A supplier of teaching kits to schools, robotics clubs and small laboratories needs a four-wheel, radio-controlled robot chassis. Its customers build the kit with hand tools, program it, and then add their own boards and sensors. They drive it on table tops and classroom floors, so it must turn in a small space. Beginners will run it into walls and table legs.

One switch, reachable from outside, must cut all drive power. The batteries must come out for charging without tools. The rotation of each wheel must be measured, so that pupils can program distances. A full stop from top speed must not tip the loaded robot over. Damaged parts should be replaceable one at a time.

The supplier already stocks one hobby wheel and wants to keep it. Use is indoors and dry, at 10 to 35 °C. This is a low-priced product, and cost weighs heavily. Processes and suppliers are open.

| Subject | Target or limit |
|---|---|
| Volume | 150 a year |
| Payload on top | 1 kg, its centre up to 30 mm above the load surface |
| Clear load surface | at least 100 x 90 mm |
| Knocks | 3 g with payload; batteries stay put at 15 g |
| Speed with payload, level floor, battery nearly flat | at least 0.8 m/s |
| Circle swept when turning | at most 350 mm across |
| Length, width, height, loose leads aside | at most 210 x 270 x 115 mm |
| Mass without payload | at most 1.4 kg |
| Ground clearance | at least 8 mm |
| Battery voltage | 11.1 V nominal |
| Supply for accessories, at the top | 5 V, at least 2 A |
| Running time, driving half the time, 5 W to accessories | at least 20 minutes |
| Wheel to be used | 65 x 26 mm, 12 mm hexagonal socket, M4 centre screw |

---

**What the wheels have to carry**

I allow 1.25 kg for the robot. With 1 kg centred on top, each wheel carries 2.25 x 9.81 / 4 = 5.5 N, and three times that in a knock. With a friction coefficient of 1, a tyre slips at 5.5 N x 0.0325 m = 0.18 N m. More torque than that is wasted.

**Turning without steering**

Steered front wheels would roll more easily. But with a 125 mm wheelbase and 25 degrees of lock, the turning radius is 125 / tan 25° = 268 mm, so the robot sweeps well over 500 mm. The limit is 350 mm. I therefore fix all four wheels and drive the two sides at different speeds.

The tyres must then scrub sideways, which favours a wide track. With 219 mm between tyre centres and 125 mm between axles, turning on the spot takes 62.5 / √(62.5² + 109.5²) = 0.5 of a tyre's grip as drive force. That is 0.09 N m a wheel. The rest acts sideways, up to 4.8 N at the ground.

**Four gearmotors, set outboard**

Each wheel gets a 25 mm gearmotor with a 34:1 gearbox and an encoder. It is rated at 0.2 N m and runs free at 353 rpm on 12 V. The driver limits the current to 1.6 A, which gives 0.27 N m and stays below the motor plug's 2 A.

Two motors back to back, with their plugs, take 2 x (50 + 1.6 + 8) = 119 mm. Inside a 123 mm frame that leaves 4 mm for twelve wires to turn out. So I carry the motors on two cross bars, 188 mm long, that reach beyond the deck. About 65 mm stays free between the plugs, the track gets its width, and a broken bar is replaced without changing a deck.

**The cross bar's weak section**

The bar bends most at its outer deck bolts, 56.5 mm inboard of the wheel's middle. The moment is 5.5 x 56.5 = 311 N mm, less about 43 for the weight of wheel, motor and bracket outboard.

A plain 3 mm bar has 19 mm of width left between the holes there, or 29 mm³, and would stand at 9 MPa all day. PLA creeps, so I want less. A 6 x 3.9 mm rib below raises the section to 60 mm³. That gives 4.5 MPa at rest, 14 MPa in a 3 g knock and about 8.5 MPa when scrubbing round. A plain bar of equal strength would be 4.3 mm thick and leave only 0.7 mm under the ends of the controller board.

The ribs sit in slots in deck and bracket and keep the axles square. They pass 1.1 mm above the gearboxes.

**Decks at the heights the contents ask for**

The undersides stand at 10, 47, 75 and 98 mm above the floor, with a lid over the batteries at 39. The bay is 26 mm high for 22 mm packs and their straps. The 5 mm above the lid is a wiring space. The next gap, 25 mm, holds boards, plugs and switch. The last, 20 mm, is for the customer's own electronics.

M3 nylon columns join the decks. Where a 6 mm stud passes a deck, it leaves 3 mm of thread for the next column. The top deck is 136 mm long against 175 for the others, so the front of the shelf below stays open to the hand.

**Two small batteries instead of one**

One 2,200 mAh pack would need fewer parts. But four motors at their limit, a fully loaded accessory module and the controller draw 6.4 + 1.5 + 0.5 = 8.4 A, close to the 10 A of switch and terminals. Two 1,100 mAh packs, one for each axle, halve the motor current in each path. They share only their minus, so neither can charge the other. The price is two packs to charge and two fuses.

The packs lie across the robot with a 40 mm lane between them. To remove one, part its connector, open two straps, push the pack into the lane and slide it out between the right wheels, which stand 60 mm apart.

**How the pieces are made**

At 150 a year, moulds for seven different plates and bars would not pay. I print these in PLA, which is cheap and stiff. Each lies on a flat face. The cross bar is printed solid, and lying flat it bends along its layers.

The motor brackets hold a warm motor and take the wheel load, so they are 2 mm DC01 steel, laser-cut, bent once and coated. The hubs are turned from 12 mm brass hexagon bar, which already has the wheel's drive shape.

Bar screws are tightened to only 0.15 N m. That clamps with 0.15 / (0.2 x 0.003) = 250 N, or 16 MPa under a screw head on PLA. Varnish locks the nuts. PLA creeps under that pressure, so the clamp left is to be measured, and washers added if it is too low.

**Shaft and bearing**

The wheel hangs on the gearbox's 4 mm shaft, 15 mm beyond the boss. A knock gives 16.5 x 15 = 248 N mm, or 39 MPa in the shaft. Scrubbing gives 5.5 x 15 + 4.8 x 32.5 = 239 N mm, or 38 MPa, reversing as the shaft turns. Even mild steel endures about 150 MPa, so an extra outboard bearing is not needed for strength. The gearbox's short bush takes all the scrubbing load, though, and I expect it to wear first. Its life must be tested before release, and a bearing added if it falls short.

**Boards and wiring**

The controller (101.6 x 53.3 mm) and the driver (58 x 32 mm) stand on 5 mm columns on the drive deck, 2 mm above the tops of the cross bars. Motor wires run over the battery lid and rise through openings near their connectors. The radio receiver is taped to the deck beside the driver; its handset is not part of this design. No wire crosses a moving joint.

A panel at the rear holds a 5 A fuse for each pack and a two-pole rocker that cuts both. A step-down module feeds the 5 V lead, which is tied to the equipment deck before it rises through the top.

**Building and repairing it**

Assembly starts at the drive deck and works outward, so every wire is laid in the open: bars, brackets, boards, panel, motors and plugs. Columns, lid and floor deck follow below, then the two upper decks, hubs, wheels, packs and load straps. Boards, panel and step-down module come with their soldering done, so the customer needs only hand tools. The boards come off from above once the upper decks are removed. A motor comes out downward once its wheel, its hub and the floor deck are off.

**Check against the brief**

One change asked for below, under tipping, is not yet in the model that follows. It holds up the model's release. So do the thickness of bars and brackets, the boards' circuits and the controller's program, with its stop on a lost signal, which are still to be worked out.

- **Size:** met, 190 x 245 x 103.4 mm over tyres and screw heads.
- **Swept circle:** met by geometry, √(190² + 245²) = 310 mm. An off-centre load shifts the pivot, to be tested.
- **Mass:** 1.25 kg estimated with lightly filled decks; solid ones would bring it close to the limit. To be weighed.
- **Ground clearance:** 10 mm unloaded. Tyre sag under payload is to be tested.
- **Load surface:** met, 121 x 106 mm between screw heads and ahead of the lead, of which the front 101 mm has no openings. On a plain deck 1 kg could slide off a table onto a foot, so two hook-and-loop straps, 20 mm wide, go round the top deck between its columns. A load 60 mm high and as wide as the deck takes 2 x (123 + 3 + 60) = 372 mm of strap. Each is 520 mm long, which leaves 148 mm to lap. Without a load they are wound twice round the deck, no higher than the screw heads; opened, they leave the surface clear. Their hold against 1 x 3 x 9.81 = 29 N is to be tested.
- **Speed:** at 9.9 V the motors run free at 291 rpm, or 0.99 m/s. The loaded speed is to be timed.
- **Payload and 3 g knock:** met by calculation in top deck (6.5 MPa), bar (14 MPa), bracket (50 MPa) and shaft (39 MPa) for a vertical knock shared by four wheels; PLA breaks at about 50 MPa, and DC01 may yield at 140. A run into a wall, or a landing on one wheel, loads single wheels harder and is to be tested. One wheel alone would put at least 4 x 14 = 56 MPa into the bar and 200 into the bracket, so its true share must first be worked out, and both thickened to suit. A wall also bends the nylon studs under the six top columns: 29 / 6 x 10 = 48 N mm, or 36 MPa without help from their shoulders. Moist nylon yields near 45 MPa; if they fail, the middle columns and those just below the drive deck, whose studs bend about as much, must be brass.
- **Batteries at 15 g:** 0.092 x 15 x 9.81 = 13.5 N puts about 2 MPa into the cradle wall. The straps' hold toward the lane is to be tested, and so is the hold lengthwise, where the cradle's short returns and low ribs meet the packs' rounded ends.
- **Tipping:** missed by the hardware alone. The loaded centre of mass is about 80 mm up, so with the payload in the middle the robot tips at 62.5 / 80 = 0.78 g. The current limit does not act on a shorted, braking motor. A program must ramp speed changes at 0.5 g, and that program is still to be written. Customers load their own programs into the controller, so the ramp must run in a small processor on the driver board that alone commands the bridges. This adds cost, and its room on the board is to be worked out. With the payload's centre at the end of the 100 mm field, 50 mm off the middle, the robot tips at (62.5 - 50 / 2.25) / 80 = 0.50 g, so the ramp must be made gentler until a full stop with 1 kg there passes, forward and in reverse.
- **Voltage and wheel:** met, with 11.1 V packs and a 12 mm hexagonal hub tapped M4.
- **Accessory supply:** the module is rated 5 V, 3 A; its heating is to be tested. At 3 A with both rear motors at their limit, the rear fuse sees 5.2 A, above its mark but below the 6.8 A at which it opens.
- **Running time:** the rear pack gives 1.1 Ah / (1.2 + 0.5 + 0.5 A) = 30 minutes, to be tested.
- **Switch and wheel measurement:** met; two poles cut both packs, and each motor has an encoder.
- **Charging without tools:** no step needs one, but reaching the straps in a 26 mm high bay is to be tried by hand.
- **Repair part by part:** met, with a soldering iron for the switch, the fuse holders, the power connectors and the step-down module.
- **Volume:** 150 x 8 = 1,200 prints a year, about five a working day; the printer hours are to be worked out.
- **Cost:** not costed; every part must be priced before release.

PLA also softens in a hot car, and long hard driving warms the bars through the brackets. That needs a test in a room at 35 °C, as PLA softens at about 55 °C. The open frame keeps out neither dust nor water.

design.py (build123d, millimetres) builds the pieces and their assembly, and ends with product, the parts list, where each made piece names the folder of its shop programs. Its other words: bodies: what moves as one, the first standing still; joins: how the copies of a body hold; joints: a tree, each at 0 in the pose drawn; couples: gears, screws, belts and cables; rolls: how it runs on the floor; cables: drawn only; order: each copy with the way it comes from, and how far; show: about six seconds of the product at work; along: threaded on before the wire is fixed; in_place: wound, tied or threaded where it sits; carries: the load of its use; yearly: how many are made in a year; spec: the ratings, loads, sizes and flows of such a product; drives: what moves each axis; tools: tool points with their payload; unit: two parts of one bought reducer or screw. Part 1 of 2:

FILE: design.py
"""Four-wheel-drive, skid-steered RC robot chassis. The front is -x, the right side +y."""
import math

from build123d import *


# ---------------------------------------------------------------- decks and columns
DECK_L, DECK_W, DECK_T = 175, 123, 3
COLUMN_INSET = 5.5
INNER_X, OUTER_X, COLUMN_Y = 43, DECK_L / 2 - COLUMN_INSET, DECK_W / 2 - COLUMN_INSET
COLUMN_AF, STUD_L, COLUMN_TAP = 5.5, 6, 8  # M3 hexagon spacers; nylon in nylon, 3 mm of thread is stronger than the stud
BAY_H, GAP_H, MIDDLE_H, TOP_H = 26, 5, 25, 20
FLOOR_Z = 10
BAY_Z = FLOOR_Z + DECK_T
LID_Z = BAY_Z + BAY_H
DRIVE_Z = LID_Z + DECK_T + GAP_H
DRIVE_TOP = DRIVE_Z + DECK_T
EQUIPMENT_Z = DRIVE_TOP + MIDDLE_H
TOP_Z = EQUIPMENT_Z + DECK_T + TOP_H
SHORT_END = INNER_X + COLUMN_INSET
M3, M4, M3_CLEAR, M4_CLEAR = 3, 4, 3.4, 4.5
PAN_D, PAN_H, SUNK_D = 5.6, 2.4, 6.72  # ISO 7045 and ISO 10642 M3 heads
NUT_AF, NUT_H = 5.5, 2.4  # ISO 4032 M3
POCKET_AF, POCKET_DEPTH = 5.8, 1.2
LEAD_IN = 0.3
SPARE_Y = 21.5
SPARE_HOLES = [(20, 20), (20, 40), (27.5, 26.5)]
PORT_D, PORT_X, PORT_Y = 19, 62.5, 36.5
OUTLET_X, OUTLET_L, OUTLET_W, OUTLET_GRID, OUTLET_HOLE = 75.5, 6, 9, 8, 2
RISER, RISER_D = (40.5, 2.5), 14  # way of the accessory lead through the equipment deck
TIE_AT, TIE_SPAN, TIE_W, TIE_T, TIE_GAP, TIE_HEAD = (RISER[0], -8.5), 6.8, 2.5, 1, 2.4, 4.5  # that lead's strain relief
WINDOW, WINDOW_Y = (32, 24), -30.5  # way of the motor wires under the driver
SUPPLY_Y = 8  # middle of the four supply wires on their way aft
LID_WINDOW, LID_WINDOW_X, SUPPLY_SLOT = (24, 16), 4, (5.5, 23)  # their ways through lid and drive deck; each passes an XT30
SLOT, SLOT_X, SLOT_Y = (26, 8), 28.5, -11.5  # ways of the encoder wires
LOAD_STRAP, LOAD_STRAP_X = (20, 520), 25  # width and length; they hold the payload on the top deck

# ---------------------------------------------------------------- axles, bars and brackets
TYRE_D, TYRE_W = 65, 26
AXLE_X, AXLE_Z = 62.5, TYRE_D / 2
BAR_L, BAR_W = 188, 26
BOLT_PITCH_X, BOLT_PITCH_Y, DECK_BOLT_Y, BRACKET_BOLT_Y = 15, 13, 46.5, 76.5
BRACKET_T, BRACKET_W, BRACKET_FOOT, BRACKET_BEND = 2, 25, 30, 1.5
# A rib under each end of a bar keys it to deck and bracket. At the outer deck bolts it gives 60 mm3: 4.5 MPa with the payload, 14 in a 3 g knock.
RIB_W, RIB_H, RIB_Y, RIB_RAMP, RIB_PLAY = 6, 3.9, (32, 81), 3, 0.3
BRACKET_DROP = DRIVE_TOP - AXLE_Z
FACE_Y = BAR_L / 2 - BRACKET_T

# ---------------------------------------------------------------- gearmotor: 25 mm gearbox on a 370 motor; z from its face
GEARBOX_D, GEARBOX_L, GEARBOX_WALL, GEARBOX_PLATE, GEARBOX_SEAM, SEAM_R = 25, 19, 0.7, 3.5, 15, 0.2
BOSS_D, BOSS_H, FACE_PITCH = 7, 2.5, 17
SHAFT_D, SHAFT_L, SHAFT_FLAT, FLAT_L = 4, 12.5, 1.5, 8
SHAFT_PLAY = 0.03
CAN_D, CAN_L, CAN_WALL, CAN_CAP = 24.4, 31, 0.8, 2
ROTOR_SHAFT_D, ARMATURE_D, ARMATURE_L, AIR_GAP = 2, 15.6, 16, 0.4
PINION_R, GEAR_W, GEAR_STEP, GEAR_PIN_D, MESH_GAP = 1.5, 3, 3.6, 1.5, 0.05
FIRST_R, SECOND_R, OUTPUT_R = 4.5, 5.1, 5  # pitch radii: 3 x 3.4 x 10/3 = 34
GEAR_Z = -GEARBOX_PLATE - 0.5 - GEAR_W
FIRST_ANGLE = 58
_a, _b, _c = FIRST_R + PINION_R, OUTPUT_R + PINION_R, SECOND_R + PINION_R
FIRST_PIN = Vector(_a, 0).rotate(Axis.Z, FIRST_ANGLE)
SECOND_PIN = Vector(_b, 0).rotate(Axis.Z, FIRST_ANGLE + math.degrees(math.acos((_a**2 + _b**2 - _c**2) / (2 * _a * _b))))
CAN_END = -GEARBOX_L - CAN_L
MAGNET_D, MAGNET_T, ENCODER_SOCKET_X = 13, 3, 16

# ---------------------------------------------------------------- hub and wheel; z from the wheel's middle plane, outward
HUB_AF, HUB_L, HUB_HEX_L, HUB_D, HUB_BORE_L, SET_SCREW_Z = 12, 18, 7, 10.5, 10.5, 5  # 12 mm RC wheel hexagon
HUB_Y = FACE_Y + BOSS_H + 0.5
LIP_R, LIP_T, SEAT_R, LIP_INNER_R, LEDGE_R, BARREL_R = 25.8, 1.6, 24.2, 23, 21, 22.8
LEDGE_Z, SPOKE_BACK, SPOKE_FACE = 10.4, 8.6, TYRE_W / 2
SPOKES, SPOKE_ROOT_R, SPOKE_TIP_W, SPOKE_BLEND, SPOKE_TIP_BLEND, SPOKE_DRAFT, SPOKE_TURN = 10, 7, 1.7, 1.2, 0.9, 2, 3
NAVE_R, RECESS_R, RECESS_Z, NAVE_FLOOR, SOCKET_DEPTH, SOCKET_PLAY = 8.6, 5.6, 5.5, 2, 5, 0.3
MOUTH_R, MOUTH_DEPTH = 6.5, 1  # the step at the recess's mouth
VENT_D, VENT_Z, VENT_TURN = 1.5, 1, 90  # the tyre's two air holes in the barrel
RIM_DRAFT, SOCKET_DRAFT, RIM_BLEND = 1, 0.6, 0.5
WHEEL_Y = HUB_Y + HUB_L + NAVE_FLOOR - RECESS_Z
WHEEL_HEAD_D, WHEEL_HEAD_H, WHEEL_SCREW_L = 7, 2.6, 8  # JIS B 1111 M4
CROWN_DROP, SHOULDER, TYRE_WALL, BEAD_W = 0.6, 2.8, 2.4, 2.4
VEES, VEE_SWEEP, VEE_Z, GROOVE_W, GROOVE_DEPTH = 14, 63, (-1.8, 5.9, 8.6), 0.8, 1.2
VEE_TURN, VEE_DRAW, VEE_RUN_OUT = 4, 20, 2  # degrees: the first groove's start, where its walls stand radial, and its cut-off end
SIPES, SIPE_SLANT, SIPE_START, SIPE_TURN, SIPE_W, SIPE_DEPTH = 42, 18, 2.8, 3, 0.7, 0.6
INSERT_W, INSERT_D = 18, 60

# ---------------------------------------------------------------- boards and what they carry, in the robot's x and y
PCB_T, PCB_HOLE, PCB_CORNER = 1.6, 3.2, 1.5
PCB_Z = DRIVE_TOP + GAP_H  # on short columns that stay on the deck, so that the boards come off from above
PCB_TOP = PCB_Z + PCB_T
CONTROLLER, CONTROLLER_AT = (101.6, 53.3), (0, 18.5)  # a Mega's outline only: holes and headers are its own
CONTROLLER_HOLES = [(x, y) for x in (-45, 45) for y in (-4, 41)]
DRIVER, DRIVER_AT = (58, 32), (3, -29)
DRIVER_HOLES = [(side * x, -y) for side in (-1, 1) for x, y in SPARE_HOLES[:2]]
PH_PITCH, PH_W, PH_H, PH_WALL, PH_FLOOR, PH_PLUG_H = 2, 4.5, 6, 0.5, 1.2, 6.8  # JST PH
PLUG_GRIP = 0.04  # a plug's interference in its socket
PH_TURN = 180  # on the boards a header's key slot faces +y, which puts its pin 1 at -x
SOCKET_Y, ENCODER_X = -4.5, (20, 32.5)
LINK_WAYS, LINK_AT = 12, [(0, -16.2), (0, SOCKET_Y)]  # driver, controller
RADIO_AT, MODULE_FEED_AT = (26, 4), (27.5, -40)
TERMINAL, TERMINAL_PITCH, TERMINAL_ENTRY = (7, 7.6, 9), 3.5, 3.9  # 3.5 mm screw terminal
TERMINAL_X, TERMINAL_Y = (-12.3, -4.1, 4.1, 12.3), -40.2
SUPPLY_TERMINAL_AT = [(28.2, -16.9), (28.2, -25)]  # front pack's, rear pack's; they face aft, with plus on the left
RECEIVER, RECEIVER_AT, SERVO_PITCH, SERVO_ROWS, SERVO_WELL = (14, 32, 11.5), (-34.5, -32.5), 2.54, 4, 8.5
MODULE, MODULE_AT = (17, 34), (40.5, -32)
TAPE = (12, 26, 1)

# ---------------------------------------------------------------- battery bay: nothing is fixed in the lane between the packs
PACK, PACK_X, PACK_CORNER = (22, 98, 22), 31, 2.5
CRADLE_X, CRADLE_END = PACK_X + PACK[0] / 2, PACK[1] / 2 + 1  # a cradle's inner faces; it is open toward the lane
CRADLE_T, CRADLE_H, CRADLE_RETURN, FINGER_GAP = 3, 21, 3, 30  # a finger pushes the pack out through the gap in its wall
STOP_L, STOP_T, STOP_H = 12, 2.4, 3  # the rib at each end of a pack
STRAP_W, STRAP_T, STRAP_Y, STRAP_LAP, STRAP_PLAY = 10, 1.2, 33, 17, 0.5
XT30, XT30_PITCH, XT30_DEPTH, XT30_GRIP, XT30_BEVEL = (10.2, 9.2, 5.2), 5, 5, 8, 1.2  # Amass XT30U, without its solder cups
XT30_X, XT30_Y, XT30_Z = 14.5, -38, 31  # where each pair is tucked into the lane, on edge
BALANCE_PLUG, BALANCE_AT = (7.5, 12.3, 4.2), [(-6, 68, 15), (-4, 65, 34)]  # JST XH, 4 ways

# ---------------------------------------------------------------- switch panel, flush with the rear above the drive deck
PANEL_T, PANEL_H, PANEL_WALL, PANEL_PLAY = 2.1, MIDDLE_H - 0.4, 1.5, 0.2
PANEL_FOOT, PANEL_BOLT_X, PANEL_BOLT_Y = (11.7, 8), 6, (-11, 46.5)  # x is measured forward from the rear edge
SWITCH, SWITCH_BEZEL, ROCKER = (19, 12.7, 11), (21, 15, 2), (16.6, 10, 3)  # KCD1, for a 19.2 x 12.9 cut-out
SWITCH_TAB, TAB_PITCH, SWITCH_BARB = (0.8, 4.8, 6), 7, 0.6
SWITCH_Y, SWITCH_Z = 34, PANEL_H / 2
FUSE_HOLDER, FUSE_SPAN = (15, 9, 8), 18  # in line: along its leads, across, deep
FUSE_HEAD, FUSE_BLADE, FUSE_PITCH = (10.9, 3.8, 8.8), (2.8, 0.8, 6.5), 8.1  # ISO 8820-3 mini blade fuse
FUSE_X, FUSE_Y = DECK_L / 2 - PANEL_T - FUSE_HOLDER[2] / 2, [SUPPLY_Y + side * FUSE_SPAN / 2 for side in (-1, 1)]  # front pack's, rear pack's

# ---------------------------------------------------------------- elastic bands
BAND_D = 1.5
BAND_FRONT_Y, LEFT_BAND, RIGHT_BAND = 49, (87.5, 66), (83, 62)  # height on the column, and x where it crosses the deck's side


def four(x, y):
    """A place and its mirror images in both middle planes."""
    return [(i * x, j * y) for i in (-1, 1) for j in (-1, 1)]


def bolts(y):
    """The two groups of four holes at y and -y along a cross bar."""
    return [(i, side * y + j) for side in (-1, 1) for i, j in four(BOLT_PITCH_X / 2, BOLT_PITCH_Y / 2)]


def on_both_axles(places):
    return [(side * AXLE_X + x, y) for side in (-1, 1) for x, y in places]


INNER_COLUMNS, OUTER_COLUMNS = four(INNER_X, COLUMN_Y), four(OUTER_X, COLUMN_Y)
TOP_COLUMNS, FRONT_COLUMNS = INNER_COLUMNS + OUTER_COLUMNS[2:], OUTER_COLUMNS[:2]
DECK_BOLTS, BRACKET_BOLTS = on_both_axles(bolts(DECK_BOLT_Y)), on_both_axles(bolts(BRACKET_BOLT_Y))
PANEL_BOLTS = [(DECK_L / 2 - PANEL_BOLT_X, y) for y in PANEL_BOLT_Y]
SPARE_GRID = [place for hole in SPARE_HOLES for place in four(*hole)]
ON_FLOOR = (Align.CENTER, Align.CENTER, Align.MIN)


def disc(d, z0, z1, at=(0, 0)):
    """A cylinder between two heights."""
    with BuildPart() as round_part, Locations((*tuple(at)[:2], z0)):
        Cylinder(d / 2, z1 - z0, align=ON_FLOOR)
    return round_part.part


# ================================================================ printed plates
def deck_outline(holes=()):
    """What the three long decks share, column holes and bar holes, and a deck's own M3 holes."""
    with BuildSketch() as outline:
        Rectangle(DECK_L, DECK_W)
        with Locations(INNER_COLUMNS + OUTER_COLUMNS + DECK_BOLTS + list(holes)):
            Circle(M3_CLEAR / 2, mode=Mode.SUBTRACT)
        with Locations(four(AXLE_X, SPARE_Y)):
            Circle(M4_CLEAR / 2, mode=Mode.SUBTRACT)
    return outline.sketch


def make_floor_deck():
    outside, end = CRADLE_X + CRADLE_T, CRADLE_END + STOP_T
    with BuildPart() as deck:
        extrude(deck_outline(), DECK_T)
        with BuildSketch(Plane.XY.offset(DECK_T)):  # cradle walls, which turn in at the packs' ends
            Polygon((CRADLE_X, FINGER_GAP / 2), (outside, FINGER_GAP / 2), (outside, end), (CRADLE_X - CRADLE_RETURN, end),
                    (CRADLE_X - CRADLE_RETURN, CRADLE_END), (CRADLE_X, CRADLE_END), align=None)
            mirror(about=Plane.XZ)
            mirror(about=Plane.YZ)
        extrude(amount=CRADLE_H, dir=(0, 0, 1))
        with BuildSketch(Plane.XY.offset(DECK_T)):  # end ribs, with a lead-in from the lane
            Polygon((CRADLE_X - STOP_L + STOP_T, CRADLE_END), (CRADLE_X, CRADLE_END), (CRADLE_X, end), (CRADLE_X - STOP_L, end), (CRADLE_X - STOP_L, end - STOP_T / 2), align=None)
            mirror(about=Plane.XZ)
            mirror(about=Plane.YZ)
        extrude(amount=STOP_H, dir=(0, 0, 1))
        with BuildSketch(Plane.XY.offset(DECK_T)), Locations(four(PACK_X + CRADLE_T / 2, STRAP_Y)):  # the straps pass under pack and wall
            Rectangle(PACK[0] + CRADLE_T + 6 * STRAP_T, STRAP_W + STRAP_PLAY)
        extrude(amount=-STRAP_T, mode=Mode.SUBTRACT)
        with Locations([Location(p, (180, 0, 0)) for p in INNER_COLUMNS + OUTER_COLUMNS]):
            CounterSinkHole(M3_CLEAR / 2, SUNK_D / 2, DECK_T, counter_sink_angle=90)
    return deck.part


def make_battery_lid():
    with BuildPart() as lid:
        with BuildSketch():
            Rectangle(2 * SHORT_END, DECK_W)
            with Locations(INNER_COLUMNS):
                Circle(M3_CLEAR / 2, mode=Mode.SUBTRACT)
            with Locations((LID_WINDOW_X, SUPPLY_Y)):
                RectangleRounded(*LID_WINDOW, 3, mode=Mode.SUBTRACT)
        extrude(amount=DECK_T)
    return lid.part


def make_drive_deck():
    with BuildPart() as deck:
        extrude(deck_outline(SPARE_GRID + CONTROLLER_HOLES + PANEL_BOLTS), DECK_T)
        with BuildSketch():
            with Locations((0, WINDOW_Y)):
                RectangleRounded(*WINDOW, 3)
            with Locations((-SLOT_X, SLOT_Y), (SLOT_X, SLOT_Y)):
                RectangleRounded(*SLOT, 2)
            with Locations((FUSE_X, SUPPLY_Y)):
                RectangleRounded(*SUPPLY_SLOT, 1)
            with Locations(four(AXLE_X, DECK_W / 2)):  # for the bars' ribs
                RectangleRounded(RIB_W + RIB_PLAY, DECK_W - 2 * (RIB_Y[0] - RIB_RAMP / 2), RIB_RAMP / 2)
        extrude(amount=DECK_T, mode=Mode.SUBTRACT)
        with BuildSketch(), Locations(DECK_BOLTS + PANEL_BOLTS):
            RegularPolygon(POCKET_AF / 2, 6, major_radius=False, rotation=30)
        extrude(amount=POCKET_DEPTH, mode=Mode.SUBTRACT)
    return deck.part


def make_equipment_deck():
    with BuildPart() as deck:
        extrude(deck_outline(SPARE_GRID), DECK_T)
        with Locations(RISER):
            Hole(RISER_D / 2)
        with Locations(TIE_AT), GridLocations(TIE_SPAN, 0, 2, 1):
            Hole(M3_CLEAR / 2)
    return deck.part


def make_top_deck():
    with BuildPart() as deck:
        with BuildSketch():
            with Locations((-SHORT_END, 0)):
                Rectangle(SHORT_END + DECK_L / 2, DECK_W, align=(Align.MIN, Align.CENTER))
            with Locations(TOP_COLUMNS):
                Circle(M3_CLEAR / 2, mode=Mode.SUBTRACT)
            with Locations((PORT_X, -PORT_Y), (PORT_X, PORT_Y)):
                Circle(PORT_D / 2, mode=Mode.SUBTRACT)
            with Locations((OUTLET_X, 0)):
                Rectangle(OUTLET_L, OUTLET_W, mode=Mode.SUBTRACT)
                with GridLocations(OUTLET_GRID, OUTLET_GRID, 3, 3):
                    Circle(OUTLET_HOLE / 2, mode=Mode.SUBTRACT)
        extrude(amount=DECK_T)
    return deck.part


def make_cross_bar():
    with BuildPart() as bar:
        with BuildSketch():
            Rectangle(BAR_W, BAR_L)
            with Locations(bolts(DECK_BOLT_Y) + bolts(BRACKET_BOLT_Y)):
                Circle(M3_CLEAR / 2, mode=Mode.SUBTRACT)
            with Locations((0, -SPARE_Y), (0, SPARE_Y)):
                Circle(M4_CLEAR / 2, mode=Mode.SUBTRACT)
        extrude(amount=DECK_T)
        with BuildSketch(Plane.YZ):
            Polygon((RIB_Y[0], 0), (RIB_Y[0] + RIB_RAMP, -RIB_H), (RIB_Y[1] - RIB_RAMP, -RIB_H), (RIB_Y[1], 0), align=None)
            mirror(about=Plane.YZ)
        extrude(amount=RIB_W / 2, both=True)
        chamfer(bar.edges().filter_by(Axis.Y).group_by(Axis.Z)[0], 2 * LEAD_IN)
    return bar.part


def make_switch_panel():
    """Its outer face lies at x = 0 and its feet on z = 0. Each fuse holder stands on the deck in a pocket that is open below."""
    long, wide, deep = FUSE_HOLDER
    left, right = FUSE_Y[0] - wide / 2 - PANEL_PLAY - PANEL_WALL, PANEL_BOLT_Y[1] - PANEL_FOOT[1] / 2
    with BuildPart() as panel:
        with Locations((0, left, 0)):
            Box(PANEL_T, right - left, PANEL_H, align=(Align.MAX, Align.MIN, Align.MIN))
        with Locations([(0, y, 0) for y in PANEL_BOLT_Y]):
            Box(*PANEL_FOOT, DECK_T, align=(Align.MAX, Align.CENTER, Align.MIN))
        with BuildSketch(Plane.XZ.offset(-right)):  # gusset beside the switch
            Polygon((0, 0), (0, PANEL_H), (-PANEL_T, PANEL_H), (-PANEL_FOOT[0], DECK_T), (-PANEL_FOOT[0], 0), align=None)
        extrude(amount=PANEL_WALL, dir=(0, -1, 0))
        with Locations([(0, y, 0) for y in FUSE_Y]):
            Box(PANEL_FOOT[0], wide + 2 * (PANEL_PLAY + PANEL_WALL), long + PANEL_PLAY + PANEL_WALL, align=(Align.MAX, Align.CENTER, Align.MIN))
        with Locations([(-PANEL_T, y, 0) for y in FUSE_Y]):
            Box(deep + 2 * PANEL_PLAY, wide + 2 * PANEL_PLAY, long + PANEL_PLAY, align=(Align.MAX, Align.CENTER, Align.MIN), mode=Mode.SUBTRACT)
        with Locations([(FUSE_X - DECK_L / 2, y) for y in FUSE_Y] + [(-PANEL_BOLT_X, y) for y in PANEL_BOLT_Y]):
            Hole(M3_CLEAR / 2)
        with BuildSketch(Plane.YZ):
            with Locations((SWITCH_Y, SWITCH_Z)):
                Rectangle(SWITCH[1] + PANEL_PLAY, SWITCH[0] + PANEL_PLAY)
            with Locations([(y, long / 2) for y in FUSE_Y]):
                Rectangle(FUSE_HEAD[1] + 2 * PANEL_PLAY, FUSE_HEAD[0] + 2 * PANEL_PLAY)
        extrude(amount=-PANEL_T, mode=Mode.SUBTRACT)
    return panel.part


# ================================================================ bracket and hub
BRACKET_BORE = BOSS_D + 0.5  # room for the cut's scatter and the powder coat
BRACKET_HOLES = [(x, BRACKET_BOLT_Y + y - FACE_Y) for x, y in four(BOLT_PITCH_X / 2, BOLT_PITCH_Y / 2)]  # across, and from the gearbox face
BRACKET_SLOT_W, BRACKET_SLOT_END = RIB_W + RIB_PLAY, RIB_Y[1] - FACE_Y  # takes the bar's rib; round from there on


def make_motor_bracket():
    """Origin on the gearbox face; z along the shaft, y up."""
    with BuildPart() as bracket:
        with BuildSketch(Plane.YZ) as side:
            with Locations((BRACKET_DROP, BRACKET_T)):
                Rectangle(BRACKET_DROP, BRACKET_T, align=Align.MAX)
                Rectangle(BRACKET_T, BRACKET_FOOT, align=Align.MAX)
            fillet(side.vertices().sort_by_distance((BRACKET_DROP, BRACKET_T))[0], BRACKET_BEND + BRACKET_T)
            fillet(side.vertices().sort_by_distance((BRACKET_DROP - BRACKET_T, 0))[0], BRACKET_BEND)
        extrude(amount=BRACKET_W / 2, both=True)
        Cylinder(BRACKET_W / 2, BRACKET_T, align=ON_FLOOR)
        with BuildSketch():
            Circle(BRACKET_BORE / 2)
            with GridLocations(FACE_PITCH, 0, 2, 1):
                Circle(M3_CLEAR / 2)
        extrude(amount=BRACKET_T, mode=Mode.SUBTRACT)
        with BuildSketch(Plane.XZ.offset(-BRACKET_DROP)):
            with Locations(BRACKET_HOLES):
                Circle(M3_CLEAR / 2)
            SlotCenterPoint((0, BRACKET_T - BRACKET_FOOT), (0, BRACKET_SLOT_END), BRACKET_SLOT_W)
        extrude(amount=BRACKET_T, mode=Mode.SUBTRACT)
    return bracket.part


HUB_CORNER_R = HUB_AF / 2 / math.cos(math.radians(30))
HUB_HEX_CHAMFER = 1.2


def make_hub():
    """Bored 4 H7 from z = 0, tapped M4 from the hexagon's end; the set screw stands along +y."""
    with BuildPart() as hub:
        with BuildSketch(Plane.XZ) as half:
            Polygon((SHAFT_D / 2, 0), (HUB_D / 2, 0), (HUB_D / 2, HUB_L - HUB_HEX_L), (HUB_CORNER_R + 0.1, HUB_L - HUB_HEX_L), (HUB_CORNER_R + 0.1, HUB_L), (SHAFT_D / 2, HUB_L), align=None)
            chamfer(half.vertices().group_by(Axis.X)[-1].sort_by(Axis.Y)[-1], HUB_HEX_CHAMFER)
            chamfer(half.vertices().group_by(Axis.X)[0] + half.vertices().group_by(Axis.Y)[0].sort_by(Axis.X)[-1:], LEAD_IN)
        revolve(axis=Axis.Z)
        with BuildSketch():
            RegularPolygon(HUB_AF / 2, 6, major_radius=False)
        extrude(amount=HUB_L, mode=Mode.INTERSECT)
        with BuildSketch(Plane.XZ), Locations((0, SET_SCREW_Z)):
            Circle(M3 / 2)
        extrude(amount=-HUB_D, mode=Mode.SUBTRACT)
    return hub.part


# ================================================================ bought: the wheel
def lean(height, degrees=RIM_DRAFT):
    return height * math.tan(math.radians(degrees))


NAVE_END = RECESS_Z - NAVE_FLOOR - SOCKET_DEPTH
BARREL_TOP_R = BARREL_R - lean(SPOKE_BACK + TYRE_W / 2)
LIP_SLOPE = 0.1


def spoke_window():
    """The opening between two spokes, about +x; it widens toward the outside."""
    corner = Vector(LIP_R, -SPOKE_TIP_W / 2).rotate(Axis.Z, 180 / SPOKES)
    with BuildPart() as window:
        with BuildSketch(Plane.XY.offset(SPOKE_FACE)) as outline:
            Polygon((SPOKE_ROOT_R, 0), (corner.X, -corner.Y), (corner.X, corner.Y), align=None)
            Circle(LIP_INNER_R, mode=Mode.INTERSECT)
            fillet(outline.vertices().sort_by(Axis.Y)[::len(outline.vertices()) - 1], SPOKE_TIP_BLEND)
            fillet(outline.vertices().sort_by(Axis.X)[0], SPOKE_BLEND)
        extrude(amount=SPOKE_BACK - SPOKE_FACE, taper=SPOKE_DRAFT)
    return window.part


def make_rim():
    half_w, window = TYRE_W / 2, spoke_window()
    with BuildPart() as rim:
        add(disc(2 * SEAT_R, SPOKE_BACK, SPOKE_FACE))
        with PolarLocations(0, SPOKES):
            add(window, mode=Mode.SUBTRACT)
        with BuildSketch(Plane.XZ) as barrel:
            Polygon((BARREL_R, -half_w), (LIP_R, -half_w), (LIP_R, LIP_T - LIP_SLOPE - half_w), (SEAT_R, LIP_T - half_w),
                    (SEAT_R, half_w - LIP_T), (LIP_R, half_w - LIP_T + LIP_SLOPE), (LIP_R, half_w), (LIP_INNER_R + RIM_BLEND, half_w),
                    (LIP_INNER_R + RIM_BLEND, LEDGE_Z), (LEDGE_R + 0.1, LEDGE_Z), (LEDGE_R, SPOKE_BACK), (BARREL_TOP_R, SPOKE_BACK), align=None)
            blended = ((LIP_R, half_w), (LEDGE_R, LEDGE_Z), (BARREL_TOP_R, SPOKE_BACK), (BARREL_R, -half_w), (LIP_R, -half_w))
            fillet([barrel.vertices().sort_by_distance(corner)[0] for corner in blended], RIM_BLEND)
        revolve(axis=Axis.Z)
        with BuildSketch(Plane.YZ.rotated((0, 0, VENT_TURN))), Locations((0, VENT_Z)):
            Circle(VENT_D / 2)
        extrude(amount=LIP_R, both=True, mode=Mode.SUBTRACT)
        with BuildSketch(Plane.XZ):
            Polygon((0, NAVE_END), (NAVE_R - lean(SPOKE_BACK - NAVE_END), NAVE_END), (NAVE_R, SPOKE_BACK), (0, SPOKE_BACK), align=None)
        revolve(axis=Axis.Z)
        with BuildSketch(Plane.XZ) as recess:
            step = SPOKE_FACE - MOUTH_DEPTH
            Polygon((0, NAVE_END), (M4_CLEAR / 2, NAVE_END), (M4_CLEAR / 2, RECESS_Z), (RECESS_R - lean(step - RECESS_Z), RECESS_Z), (RECESS_R, step),
                    (MOUTH_R - LEAD_IN, step), (MOUTH_R, SPOKE_FACE), (0, SPOKE_FACE), align=None)
            fillet(recess.vertices().sort_by_distance((RECESS_R, RECESS_Z))[0], 2 * RIM_BLEND)
        revolve(axis=Axis.Z, mode=Mode.SUBTRACT)
        with BuildSketch(Plane.XY.offset(NAVE_END)):
            RegularPolygon((HUB_AF + SOCKET_PLAY) / 2, 6, major_radius=False)
        extrude(amount=SOCKET_DEPTH, taper=SOCKET_DRAFT, mode=Mode.SUBTRACT)
        mouth = rim.faces().filter_by(Plane.XY).sort_by_distance((NAVE_R - 1, 0, NAVE_END))[0]
        chamfer(mouth.inner_wires()[0].edges(), LEAD_IN)
    return rim.part


CROWN_W = TYRE_W / 2 - SHOULDER
BEAD_Z = TYRE_W / 2 - LIP_T


def crown(z):
    """The tread's radius at z from the middle plane."""
    return TYRE_D / 2 - CROWN_DROP * (z / CROWN_W) ** 2


def tyre_section():
    """Radius along x, width along y."""
    half_w, shoulder_r = TYRE_W / 2, crown(CROWN_W) - SHOULDER
    inside_r, inside_z = TYRE_D / 2 - TYRE_WALL, half_w - TYRE_WALL
    with BuildSketch() as section:
        with BuildLine():
            ThreePointArc((crown(CROWN_W), -CROWN_W), (TYRE_D / 2, 0), (crown(CROWN_W), CROWN_W))
            for s in (-1, 1):
                RadiusArc((crown(CROWN_W), s * CROWN_W), (shoulder_r, s * half_w), -s * SHOULDER)
                Polyline((shoulder_r, s * half_w), (LIP_R + 0.8, s * (half_w - 0.1)), (LIP_R, s * (half_w - 0.7)), (LIP_R, s * (BEAD_Z + LIP_SLOPE)), (SEAT_R, s * BEAD_Z))
                Polyline((SEAT_R, s * BEAD_Z), (SEAT_R, s * (BEAD_Z - BEAD_W)), (LIP_R, s * (BEAD_Z - BEAD_W)))
                ThreePointArc((LIP_R, s * (BEAD_Z - BEAD_W)), (LIP_R + 2.5, s * inside_z), (inside_r - 0.3, s * INSERT_W / 2))
            ThreePointArc((inside_r - 0.3, -INSERT_W / 2), (inside_r, 0), (inside_r - 0.3, INSERT_W / 2))
        make_face()
    return section.sketch


def vee_groove(side):
    """One leg of the tread's V, cut straight in from outside: it leaves the middle steeply and flattens out at the shoulder."""
    points = [(crown(z) * math.sin(math.radians(k * VEE_SWEEP / 2 - VEE_DRAW)), side * z) for k, z in enumerate(VEE_Z)]
    with BuildPart() as groove:
        with BuildSketch(Plane.XZ.rotated((0, 0, -VEE_RUN_OUT))), Locations((TYRE_D / 2 - GROOVE_DEPTH, 0)):
            Rectangle(2 * GROOVE_DEPTH, TYRE_W, align=(Align.MIN, Align.CENTER))
        revolve(axis=Axis.Z, revolution_arc=VEE_SWEEP)
        with BuildSketch(Plane.YZ.rotated((0, 0, VEE_DRAW))):
            SlotArc(Edge.make_three_point_arc(*points), GROOVE_W)
        extrude(amount=TYRE_D, mode=Mode.INTERSECT)
    return groove.part


def sipe(side):
    """A slanted cut from near the middle over the shoulder."""
    across = Vector(0, -math.sin(math.radians(SIPE_SLANT)), side * math.cos(math.radians(SIPE_SLANT)))
    start, end = SIPE_START - CROWN_W / 2, TYRE_W / 2 + 1 - CROWN_W / 2
    with BuildPart() as cut:
        with BuildSketch(Plane((0, 0, side * CROWN_W / 2), x_dir=(1, 0, 0), z_dir=Vector(1, 0, 0).cross(across))):
            with BuildLine():
                ThreePointArc((crown(SIPE_START) - SIPE_DEPTH, start), (crown(CROWN_W) - SIPE_DEPTH, CROWN_W / 2), (crown(CROWN_W) - 2.2 * SIPE_DEPTH, end))
                Polyline((crown(CROWN_W) - 2.2 * SIPE_DEPTH, end), (TYRE_D / 2 + 1, end), (TYRE_D / 2 + 1, start), (crown(SIPE_START) - SIPE_DEPTH, start))
            make_face()
        extrude(amount=SIPE_W / 2, both=True)
    return cut.part


def make_tyre():
    tread = []
    for side, stagger in ((1, 0), (-1, 180 / VEES)):
        groove, cut = vee_groove(side), sipe(side)
        tread += [Rot(0, 0, stagger + VEE_TURN + k * 360 / VEES) * groove for k in range(VEES)]
        tread += [Rot(0, 0, stagger + SIPE_TURN + k * 360 / SIPES) * cut for k in range(SIPES)]
    with BuildPart() as tyre:
        revolve(Plane.XZ * tyre_section(), Axis.Z)
        add(tread, mode=Mode.SUBTRACT)
    return tyre.part


def make_tyre_insert():
    with BuildPart() as insert:
        with BuildSketch():
            Circle(INSERT_D / 2)
            Circle(SEAT_R, mode=Mode.SUBTRACT)
        extrude(amount=INSERT_W)
    return insert.part


# ================================================================ circuit boards, bare
def bare_board(size, centre, holes):
    with BuildPart() as board:
        with BuildSketch():
            RectangleRounded(*size, PCB_CORNER)
            with Locations([(x - centre[0], y - centre[1]) for x, y in holes]):
                Circle(PCB_HOLE / 2, mode=Mode.SUBTRACT)
        extrude(amount=PCB_T)
    return board.part


def make_controller_board():
    return bare_board(CONTROLLER, CONTROLLER_AT, CONTROLLER_HOLES)


def make_driver_board():
    return bare_board(DRIVER, DRIVER_AT, DRIVER_HOLES)


# ================================================================ bought: the gearmotor
GEAR_ROOM = (GEARBOX_PLATE - GEARBOX_L, -GEARBOX_PLATE)
ROTOR_END = CAN_END - PCB_T - 1.5 - MAGNET_T
ARMATURE_Z = CAN_END + CAN_CAP + 7


def make_gearbox():
    with BuildPart() as box:
        add(disc(GEARBOX_D, -GEARBOX_L, 0))
        chamfer(box.edges().filter_by(GeomType.CIRCLE), LEAD_IN)
        with Locations((0, 0, -GEARBOX_SEAM)):
            Torus(GEARBOX_D / 2, SEAM_R, mode=Mode.SUBTRACT)
        add(disc(BOSS_D, 0, BOSS_H))
        chamfer(box.edges().group_by(Axis.Z)[-1], LEAD_IN)
        add(disc(GEARBOX_D - 2 * GEARBOX_WALL, *GEAR_ROOM), mode=Mode.SUBTRACT)
        add([disc(GEAR_PIN_D, *GEAR_ROOM, pin) for pin in (FIRST_PIN, SECOND_PIN)])
        add([disc(SHAFT_D + SHAFT_PLAY, -GEARBOX_PLATE, BOSS_H), disc(2 * PINION_R + 1, -GEARBOX_L, GEAR_ROOM[0])], mode=Mode.SUBTRACT)
        add([disc(M3, -GEARBOX_PLATE, 0, (side * FACE_PITCH / 2, 0)) for side in (-1, 1)], mode=Mode.SUBTRACT)
    return box.part


def make_output_shaft():
    """4 mm D shaft with the last gear."""
    with BuildPart() as shaft:
        add(disc(SHAFT_D - SHAFT_PLAY, GEAR_Z, SHAFT_L))
        chamfer(shaft.edges().group_by(Axis.Z)[-1], LEAD_IN)
        add(disc(2 * OUTPUT_R - MESH_GAP, GEAR_Z, GEAR_Z + GEAR_W))
        with Locations((0, SHAFT_FLAT, SHAFT_L - FLAT_L)):
            Box(SHAFT_D, SHAFT_D, FLAT_L, align=(Align.CENTER, Align.MIN, Align.MIN), mode=Mode.SUBTRACT)
    return shaft.part


def cluster_gear(radius):
    with BuildPart() as gear:
        add([disc(2 * radius - MESH_GAP, 0, GEAR_W), disc(2 * PINION_R - MESH_GAP, 0, GEAR_STEP + GEAR_W)])
        Hole((GEAR_PIN_D + MESH_GAP) / 2)
    return gear.part


def make_first_gear():
    return cluster_gear(FIRST_R)


def make_second_gear():
    return cluster_gear(SECOND_R)


def make_motor_can():
    """Drawn can with its two magnets, bushes and brush cap."""
    with BuildPart() as can:
        add(disc(CAN_D, CAN_END, -GEARBOX_L))
        fillet(can.edges().group_by(Axis.Z)[-1], CAN_WALL)
        add(disc(CAN_D - 2 * CAN_WALL, CAN_END + CAN_CAP, -GEARBOX_L - CAN_CAP), mode=Mode.SUBTRACT)
        with BuildSketch(Plane.XY.offset(ARMATURE_Z)):
            Circle(CAN_D / 2 - CAN_WALL)
            Circle(ARMATURE_D / 2 + AIR_GAP, mode=Mode.SUBTRACT)
            Rectangle(CAN_D, 6, mode=Mode.SUBTRACT)
        extrude(amount=ARMATURE_L)
        with BuildSketch(Plane.XY.offset(CAN_END + CAN_CAP)), GridLocations(0, 9.1, 1, 2):  # brushes
            Rectangle(2.5, 4)
        extrude(amount=3)
        Hole((ROTOR_SHAFT_D + SHAFT_PLAY) / 2)
    return can.part


def make_motor_rotor():
    """Pinion, three-pole armature, commutator and the encoder's magnet on one shaft."""
    pinion_z = GEAR_Z - 2 * GEAR_STEP
    with BuildPart() as rotor:
        with BuildSketch(Plane.XY.offset(ARMATURE_Z)):
            Circle(ARMATURE_D / 2)
            with PolarLocations(ARMATURE_D / 2, 3):
                Rectangle(5, 1.6, mode=Mode.SUBTRACT)
        extrude(amount=ARMATURE_L)
        add([disc(ROTOR_SHAFT_D, ROTOR_END, pinion_z), disc(2 * PINION_R - MESH_GAP, pinion_z, pinion_z + GEAR_W), disc(ARMATURE_D - 5, ARMATURE_Z - 2, ARMATURE_Z + ARMATURE_L + 2),
             disc(5, CAN_END + CAN_CAP + 0.2, ARMATURE_Z), disc(MAGNET_D, ROTOR_END, ROTOR_END + MAGNET_T)])
    return rotor.part


def make_encoder():
    """The motor's rear board with its sensor and six-way socket."""
    socket = ph_socket(6)
    with BuildPart() as encoder:
        with BuildSketch(Plane.XY.offset(CAN_END)):
            Circle(CAN_D / 2 - 0.2)
            Rectangle(ENCODER_SOCKET_X + 3, 15, align=(Align.MIN, Align.CENTER))
            Circle(ROTOR_SHAFT_D, mode=Mode.SUBTRACT)
        extrude(amount=-PCB_T)
        with Locations((-MAGNET_D / 2 - 2.5, 0, CAN_END - PCB_T)):
            Box(3, 4, 4, align=(Align.CENTER, Align.CENTER, Align.MAX))
        add(MOTOR_SOCKET * socket)
    return encoder.part


# ================================================================ bought: fasteners
def pan_screw(d, length, head_d=PAN_D, head_h=PAN_H):
    with BuildPart() as screw:
        Cylinder(head_d / 2, head_h, align=ON_FLOOR)
        fillet(screw.edges().group_by(Axis.Z)[-1], head_h / 2)
        add(disc(d, -length, 0))
        chamfer(screw.edges().group_by(Axis.Z)[0], LEAD_IN)
        with BuildSketch(Plane.XY.offset(head_h)):
            Rectangle(d, d / 4)
            Rectangle(d / 4, d)
        extrude(amount=-head_h / 2, mode=Mode.SUBTRACT)
    return screw.part


def sunk_screw(length):
    with BuildPart() as screw:
        with BuildSketch(Plane.XZ):
            Polygon((0, 0), (0, -length), (M3 / 2 - LEAD_IN, -length), (M3 / 2, LEAD_IN - length), (M3 / 2, (M3 - SUNK_D) / 2), (SUNK_D / 2, 0), align=None)
        revolve(axis=Axis.Z)
        with BuildSketch():
            RegularPolygon(1, 6, major_radius=False)
        extrude(amount=-1.2, mode=Mode.SUBTRACT)
    return screw.part


SET_SCREW_L = 4


def make_set_screw():
    with BuildPart() as screw:
        add(disc(M3, -SET_SCREW_L, 0))
        chamfer(screw.edges().group_by(Axis.Z)[0], LEAD_IN)
        with BuildSketch():
            RegularPolygon(0.75, 6, major_radius=False)
        extrude(amount=-1.5, mode=Mode.SUBTRACT)
    return screw.part


def make_nut():
    with BuildPart() as nut:
        Cylinder(NUT_AF * 0.58, NUT_H, align=ON_FLOOR)
        chamfer(nut.edges().filter_by(GeomType.CIRCLE), 0.4)
        with BuildSketch():
            RegularPolygon(NUT_AF / 2, 6, major_radius=False)
            Circle(M3 / 2, mode=Mode.SUBTRACT)
        extrude(amount=NUT_H, mode=Mode.INTERSECT)
    return nut.part


def tap_depth(length):
    return min(COLUMN_TAP, length - 1)


def column(length, stud=True):
    """M3 hexagon spacer, tapped below; above it has a stud or a second tapped hole."""
    with BuildPart() as post:
        with BuildSketch():
            RegularPolygon(COLUMN_AF / 2, 6, major_radius=False, rotation=30)
        extrude(amount=length)
        add(disc(M3, 0, tap_depth(length)), mode=Mode.SUBTRACT)
        if stud:
            add(disc(M3, length, length + STUD_L))
            chamfer(post.edges().group_by(Axis.Z)[-1], LEAD_IN)
        else:
            add(disc(M3, length - COLUMN_TAP, length), mode=Mode.SUBTRACT)
    return post.part


# ================================================================ bought: connectors, switch, fuse, battery, radio
def block(size, corner=0):
    with BuildPart() as body:
        Box(*size, align=ON_FLOOR)
        if corner:
            fillet(body.edges(), corner)
    return body.part


def ph_length(ways):
    return (ways - 1) * PH_PITCH + 3.9


def ph_socket(ways):
    """JST PH header, its row along x; the slot in the -y wall keys the plug."""
    with BuildPart() as socket:
        Box(ph_length(ways), PH_W, PH_H, align=ON_FLOOR)
        with BuildSketch(Plane.XY.offset(PH_FLOOR)):
            Rectangle(ph_length(ways) - 2 * PH_WALL, PH_W - 2 * PH_WALL)
            Rectangle((ways - 1) * PH_PITCH, PH_W / 2, align=(Align.CENTER, Align.MAX))
        extrude(amount=PH_H, mode=Mode.SUBTRACT)
    return socket.part


def ph_plug(ways):
    """JST PHR housing, where it sits in its header."""
    with BuildPart() as plug:
        with BuildSketch(Plane.XY.offset(PH_FLOOR)):
            Rectangle(ph_length(ways) - 2 * PH_WALL + PLUG_GRIP, PH_W - 2 * PH_WALL + PLUG_GRIP)
            Rectangle((ways - 1) * PH_PITCH - 0.2, PH_W / 2, align=(Align.CENTER, Align.MAX))
        extrude(amount=PH_PLUG_H)
        with Locations((0, 0, PH_FLOOR + PH_PLUG_H)):
            Box(ph_length(ways), PH_W, 1, align=(Align.CENTER, Align.CENTER, Align.MAX))
    return plug.part


PH_TOP = PH_FLOOR + PH_PLUG_H
MOTOR_SOCKET = Location((ENCODER_SOCKET_X, 0, CAN_END - PCB_T), (180, 0, 90))


def screw_terminal():
    """Two-way screw terminal; the wires enter from -y."""
    with BuildPart() as terminal:
        Box(*TERMINAL, align=ON_FLOOR)
        chamfer(terminal.edges().filter_by(Axis.X).group_by(Axis.Z)[-1], 1.5)
        with BuildSketch(Plane.XZ.offset(TERMINAL[1] / 2)), Locations((0, TERMINAL_ENTRY)), GridLocations(TERMINAL_PITCH, 0, 2, 1):
            Rectangle(2.2, 2.6)
        extrude(amount=-3, mode=Mode.SUBTRACT)
        with Locations((0, 0, TERMINAL[2])), GridLocations(TERMINAL_PITCH, 0, 2, 1):
            Hole(1.3, 1.5)
    return terminal.part


def xt30_outline(less=0):
    """An XT30 seen along its pins: square at plus (+x), bevelled at minus."""
    with BuildSketch(Plane.XZ) as outline:
        Rectangle(XT30[0] - less, XT30[2] - less)
        chamfer(outline.vertices().group_by(Axis.X)[0], XT30_BEVEL)
    return outline.sketch


def make_xt30_socket():
    """The shrouded half, on the robot's leads; its mouth lies at y = 0 and faces +y."""
    with BuildPart() as socket:
        extrude(xt30_outline(), XT30[1], dir=(0, -1, 0))
        extrude(xt30_outline(XT30_BEVEL), XT30_DEPTH, dir=(0, -1, 0), mode=Mode.SUBTRACT)
    return socket.part


def make_xt30_plug():
    """The half on a pack's leads."""
    with BuildPart() as plug:
        extrude(xt30_outline(), XT30_GRIP, dir=(0, 1, 0))
        extrude(xt30_outline(XT30_BEVEL - PLUG_GRIP), XT30_DEPTH, dir=(0, -1, 0))
    return plug.part


def make_switch():
    """Two-pole rocker switch. The panel's face is z = 0; a sprung arm at each end snaps in behind the panel."""
    end, catch, top = SWITCH[0] / 2, -PANEL_T - PANEL_PLAY / 2, SWITCH_BEZEL[2]
    with BuildPart() as switch:
        Box(*SWITCH, align=(Align.CENTER, Align.CENTER, Align.MAX))
        Box(*SWITCH_BEZEL, align=ON_FLOOR)
        chamfer(switch.edges().group_by(Axis.Z)[-1], 2 * LEAD_IN)
        with BuildSketch(Plane.XZ):
            Polygon((-ROCKER[0] / 2, top), (ROCKER[0] / 2, top), (ROCKER[0] / 2, top + 0.5), (0, top + 1), (-ROCKER[0] / 2, top + ROCKER[2]), align=None)
        extrude(amount=ROCKER[1] / 2, both=True)
        with BuildSketch(Plane.XZ), GridLocations(SWITCH[0] - 1.6, 0, 2, 1):
            Rectangle(1.6, SWITCH[2] - 2, align=(Align.CENTER, Align.MAX))
        extrude(amount=SWITCH[1] / 4, both=True, mode=Mode.SUBTRACT)
        with BuildSketch(Plane.XZ):
            Polygon((end - 0.8, 2 - SWITCH[2]), (end, 2 - SWITCH[2]), (end + SWITCH_BARB, catch), (end - 0.2, catch), align=None)
            mirror(about=Plane.YZ)
        extrude(amount=SWITCH[1] / 5, both=True)
        with Locations((0, 0, -SWITCH[2])), GridLocations(TAB_PITCH, TAB_PITCH, 2, 2):
            Box(*SWITCH_TAB, align=(Align.CENTER, Align.CENTER, Align.MAX))
    return switch.part


def make_fuse_holder():
    """The fuse's head bears on z = 0; the leads leave along x."""
    with BuildPart() as holder:
        Box(*FUSE_HOLDER, align=(Align.CENTER, Align.CENTER, Align.MAX))
        fillet(holder.edges().filter_by(Axis.Z), 1)
        with GridLocations(FUSE_PITCH, 0, 2, 1):
            Box(FUSE_BLADE[0], FUSE_BLADE[1] - PLUG_GRIP, FUSE_BLADE[2], align=(Align.CENTER, Align.CENTER, Align.MAX), mode=Mode.SUBTRACT)
    return holder.part


def make_fuse():
    with BuildPart() as fuse:
        Box(*FUSE_HEAD, align=ON_FLOOR)
        with Locations((0, 0, -FUSE_BLADE[2])), GridLocations(FUSE_PITCH, 0, 2, 1):
            Box(*FUSE_BLADE, align=ON_FLOOR)
    return fuse.part


def make_battery_strap():
    """Round a pack and its cradle's wall, and lapped on the lane's side. The origin is the middle of the pack's underside; the wall is at +x."""
    lane, outside = -PACK[0] / 2, PACK[0] / 2 + CRADLE_T
    with BuildPart() as strap:
        with BuildSketch(Plane.XZ) as loop:
            Polygon((lane, 0), (outside, 0), (outside, CRADLE_H), (-lane - PACK_CORNER, PACK[2]), (lane, PACK[2]), align=None)
            fillet(loop.vertices().group_by(Axis.X)[0], PACK_CORNER)
            bundle = loop.face()
            offset(amount=STRAP_T)
            add(bundle, mode=Mode.SUBTRACT)
            with Locations((lane - STRAP_T, PACK[2] / 2)):
                Rectangle(STRAP_T, STRAP_LAP, align=(Align.MAX, Align.CENTER))
        extrude(amount=STRAP_W / 2, both=True)
    return strap.part


def make_load_strap():
    """Wound twice round the bare top deck; z = 0 is the deck's underside."""
    with BuildPart() as strap:
        with BuildSketch(Plane.YZ), Locations((0, DECK_T / 2)):
            RectangleRounded(DECK_W + 4 * STRAP_T, DECK_T + 4 * STRAP_T, 2 * STRAP_T)
            Rectangle(DECK_W, DECK_T, mode=Mode.SUBTRACT)
        extrude(amount=LOAD_STRAP[0] / 2, both=True)
    return strap.part


def make_balance_plug():
    with BuildPart() as plug:
        Box(*BALANCE_PLUG)
        with Locations((0, 0, BALANCE_PLUG[2] / 2)), GridLocations(0, 7.5, 1, 2):
            Box(BALANCE_PLUG[0] - 2, 1, 1.4)
    return plug.part


SERVO_FLOOR = RECEIVER[2] - SERVO_WELL
SERVO_Y = [-RECEIVER[1] / 2 + 2.5 + k * SERVO_PITCH for k in range(SERVO_ROWS)]
SERVO_PLUG, SERVO_PIN = (3 * SERVO_PITCH, SERVO_PITCH - 0.1, 13), 0.64


def make_receiver():
    with BuildPart() as receiver:
        Box(*RECEIVER, align=ON_FLOOR)
        fillet(receiver.edges().filter_by(Axis.Z), 1)
        with Locations((0, sum(SERVO_Y) / SERVO_ROWS, SERVO_FLOOR)):
            Box(SERVO_PLUG[0] - PLUG_GRIP, SERVO_ROWS * SERVO_PITCH, SERVO_WELL, align=ON_FLOOR, mode=Mode.SUBTRACT)
        with Locations([(0, y, SERVO_FLOOR) for y in SERVO_Y]), GridLocations(SERVO_PITCH, 0, 3, 1):
            Box(SERVO_PIN, SERVO_PIN, SERVO_WELL + 2, align=ON_FLOOR)
    return receiver.part


def make_servo_plug():
    with BuildPart() as plug:
        Box(*SERVO_PLUG, align=ON_FLOOR)
        with GridLocations(SERVO_PITCH, 0, 3, 1):
            Box(SERVO_PIN - PLUG_GRIP, SERVO_PIN - PLUG_GRIP, SERVO_WELL + 2.5, align=ON_FLOOR, mode=Mode.SUBTRACT)
    return plug.part


def make_step_down_module():
    with BuildPart() as module:
        Box(*MODULE, PCB_T, align=ON_FLOOR)
        with Locations((0, -MODULE[1] / 2 + 4, PCB_T)), GridLocations(9, 0, 2, 1):  # capacitors
            Cylinder(3.15, 7.7, align=ON_FLOOR)
        with Locations((2, -2, PCB_T)):  # coil
            Box(10, 10, 5, align=ON_FLOOR)
        with Locations((2, 6.5, PCB_T)):  # regulator
            Box(6, 5, 1.7, align=ON_FLOOR)
    return module.part


def make_cable_tie():
    """Through two holes of the equipment deck and round the lead; z = 0 is the deck's underside."""
    with BuildPart() as tie:
        with BuildSketch(Plane.XZ), Locations((0, (DECK_T - TIE_GAP) / 2)):
            RectangleRounded(TIE_SPAN + TIE_T, DECK_T + TIE_GAP + 2 * TIE_T, 1.5 * TIE_T)
            RectangleRounded(TIE_SPAN - TIE_T, DECK_T + TIE_GAP, TIE_T / 2, mode=Mode.SUBTRACT)
        extrude(amount=TIE_W / 2, both=True)
        with Locations(((TIE_SPAN - TIE_T) / 2, 0, 0)):
            Box(TIE_HEAD, TIE_HEAD, TIE_GAP + TIE_T, align=(Align.MIN, Align.CENTER, Align.MAX))
    return tie.part

# ================================================================ elastic bands
def rounded_way(corners, radius):
    """Start, middle and end of the arc at each inner corner of a path, each with its heading."""
    arcs = []
    for a, b, c in zip(corners, corners[1:], corners[2:]):
        u, v = (b - a).normalized(), (c - b).normalized()
        half = math.radians(u.get_angle(v)) / 2
        leg = radius * math.tan(half)
        middle = b + (v - u).normalized() * (radius / math.cos(half) - radius)
        arcs.append([(b - u * leg, u), (middle, (u + v).normalized()), (b + v * leg, v)])
    return arcs


def band(side, high, crossing):
    """Round an upper column, over the front edge, under the deck's corner and back."""
    r, hug = BAND_D / 2, COLUMN_AF / 2 + BAND_D / 2
    front, edge, above, below = -DECK_L / 2 - r, DECK_W / 2 + r, EQUIPMENT_Z + DECK_T + r, EQUIPMENT_Z - r
    corners = [(-INNER_X, COLUMN_Y - hug * 1.16, high), (front, BAND_FRONT_Y, above - 0.1), (front, BAND_FRONT_Y, below), (-OUTER_X + hug, COLUMN_Y - hug * 0.8, below),
               (-crossing, edge + 0.6, below - 0.2), (-crossing + 6, edge, below + 3.4), (-INNER_X, COLUMN_Y + hug * 1.16, high - 2),
               (-INNER_X + hug, COLUMN_Y + hug * 0.58, high - 1), (-INNER_X + hug, COLUMN_Y - hug * 0.58, high)]
    corners = [Vector(x, side * y, z) for x, y, z in corners]
    arcs = rounded_way(corners[-1:] + corners + corners[:1], r + 0.15)
    with BuildPart() as loop:
        with BuildLine() as path:
            for arc, following in zip(arcs, arcs[1:] + arcs[:1]):
                ThreePointArc(*[point for point, _ in arc])
                Line(arc[2][0], following[0][0])
        for piece in path.edges():
            with BuildSketch(Plane(piece @ 0, z_dir=piece % 0)):
                Circle(r)
            sweep(path=piece)
    return loop.part


def make_left_band():
    return band(-1, *LEFT_BAND)


def make_right_band():
    return band(1, *RIGHT_BAND)


# ================================================================ where things stand
CORNERS = four(1, 1)
WHEELS = ["front left", "front right", "rear left", "rear right"]
AXLES = [Plane((i * AXLE_X, 0, AXLE_Z), x_dir=(-j, 0, 0), z_dir=(0, j, 0)).location for i, j in CORNERS]  # z outward, y up
MOTORS = [axle * Location((0, 0, FACE_Y), (0, 0, 180 * (i == j))) for axle, (i, j) in zip(AXLES, CORNERS)]  # sockets toward the ends
TURNED = [axle * Rot(0, 0, -SPOKE_TURN) for axle in AXLES]
ENCODER_AT = [(i * ENCODER_X[j < 0], SOCKET_Y) for i, j in CORNERS]
CHANNELS = (1, 2, 4, 3)  # the number of each wheel's bridge and of its encoder input
TERMINAL_AT = [(TERMINAL_X[channel - 1], TERMINAL_Y) for channel in CHANNELS]
BOARD_HOLES = CONTROLLER_HOLES + DRIVER_HOLES
XT30_PLACES = [Plane((side * XT30_X, XT30_Y, XT30_Z), x_dir=(0, 0, -side), z_dir=(-side, 0, 0)).location for side in (-1, 1)]  # plus is up at the front, down at the rear
STRAP_PLACES = [Location((i * PACK_X, j * STRAP_Y, BAY_Z), (0, 0, 180 * (i < 0))) for i, j in CORNERS]
AFT = Plane((DECK_L / 2, 0, DRIVE_TOP), x_dir=(0, 0, 1), z_dir=(1, 0, 0)).location  # on the panel's face: x up, y to the left, z aft
FUSE_PLACES = [AFT * Pos(FUSE_HOLDER[0] / 2, -y, -PANEL_T) for y in FUSE_Y]
TAPE_TOP = DRIVE_TOP + TAPE[2]
SERVO_AT = Vector(RECEIVER_AT[0], RECEIVER_AT[1] + SERVO_Y[2], TAPE_TOP + SERVO_FLOOR)
POCKET_NUT_Z = DRIVE_Z + POCKET_DEPTH - NUT_H
BAR_SCREW_L, MOTOR_SCREW_L, BOARD_SCREW_L, COLUMN_SCREW_L = 8, 5, 5, 10
COLUMNS = {"Corner column": DECK_T + GAP_H, "Bay column": BAY_H, "Short column": GAP_H, "Middle column": MIDDLE_H}


def at(places, z, turn=(0, 0, 0)):
    return [Location((x, y, z), turn) for x, y in places]


if __name__ == "__main__":
    bar, bracket, hub, rim, tyre, insert = make_cross_bar(), make_motor_bracket(), make_hub(), make_rim(), make_tyre(), make_tyre_insert()
    gearbox, can, rotor, encoder = make_gearbox(), make_motor_can(), make_motor_rotor(), make_encoder()
    shaft, first_gear, second_gear = make_output_shaft(), make_first_gear(), make_second_gear()
    corner_column, bay_column, short_column, middle_column = (column(length) for length in COLUMNS.values())
    top_column, nut, set_screw = column(TOP_H, stud=False), make_nut(), make_set_screw()
    bar_screw, motor_screw, board_screw, top_screw = (pan_screw(M3, length) for length in (BAR_SCREW_L, MOTOR_SCREW_L, BOARD_SCREW_L, COLUMN_SCREW_L))
    wheel_screw, floor_screw = pan_screw(M4, WHEEL_SCREW_L, WHEEL_HEAD_D, WHEEL_HEAD_H), sunk_screw(COLUMN_SCREW_L)
    sockets, plugs = ({ways: make(ways) for ways in (2, 3, 4, 6, LINK_WAYS)} for make in (ph_socket, ph_plug))
    terminal, xt30_socket, xt30_plug, balance_plug = screw_terminal(), make_xt30_socket(), make_xt30_plug(), make_balance_plug()
    pack, strap, load_strap, tape, fuse_holder, fuse = block(PACK, PACK_CORNER), make_battery_strap(), make_load_strap(), block(TAPE), make_fuse_holder(), make_fuse()
    assembly = Compound(children=[
        Location((0, 0, FLOOR_Z)) * make_floor_deck(),  # Floor deck-1
        Location((0, 0, LID_Z)) * make_battery_lid(),  # Battery lid-1
        Location((0, 0, DRIVE_Z)) * make_drive_deck(),  # Drive deck-1
        Location((0, 0, EQUIPMENT_Z)) * make_equipment_deck(),  # Equipment deck-1
        Location((0, 0, TOP_Z)) * make_top_deck(),  # Top deck-1
        *[place * corner_column for place in at(OUTER_COLUMNS, LID_Z)],  # Corner column
        *[place * bay_column for place in at(INNER_COLUMNS + OUTER_COLUMNS, BAY_Z)],  # Bay column
        *[place * short_column for place in at(INNER_COLUMNS, LID_Z + DECK_T) + at(BOARD_HOLES, PCB_Z, (180, 0, 0))],  # Short column
        *[place * middle_column for place in at(INNER_COLUMNS + OUTER_COLUMNS, DRIVE_TOP)],  # Middle column
        *[place * top_column for place in at(TOP_COLUMNS, EQUIPMENT_Z + DECK_T)],  # Top column
        *[place * floor_screw for place in at(INNER_COLUMNS + OUTER_COLUMNS, FLOOR_Z, (180, 0, 0))],  # Floor screw
        *[place * top_screw for place in at(TOP_COLUMNS, TOP_Z + DECK_T)],  # Top screw
        *[place * load_strap for place in at([(-LOAD_STRAP_X, 0), (LOAD_STRAP_X, 0)], TOP_Z)],  # Load strap
        *[place * nut for place in at(FRONT_COLUMNS, EQUIPMENT_Z + DECK_T)],  # Column nut
        Location() * make_left_band(),  # Left band-1
        Location() * make_right_band(),  # Right band-1

        *[place * bar for place in at([(-AXLE_X, 0), (AXLE_X, 0)], DRIVE_TOP)],  # Cross bar
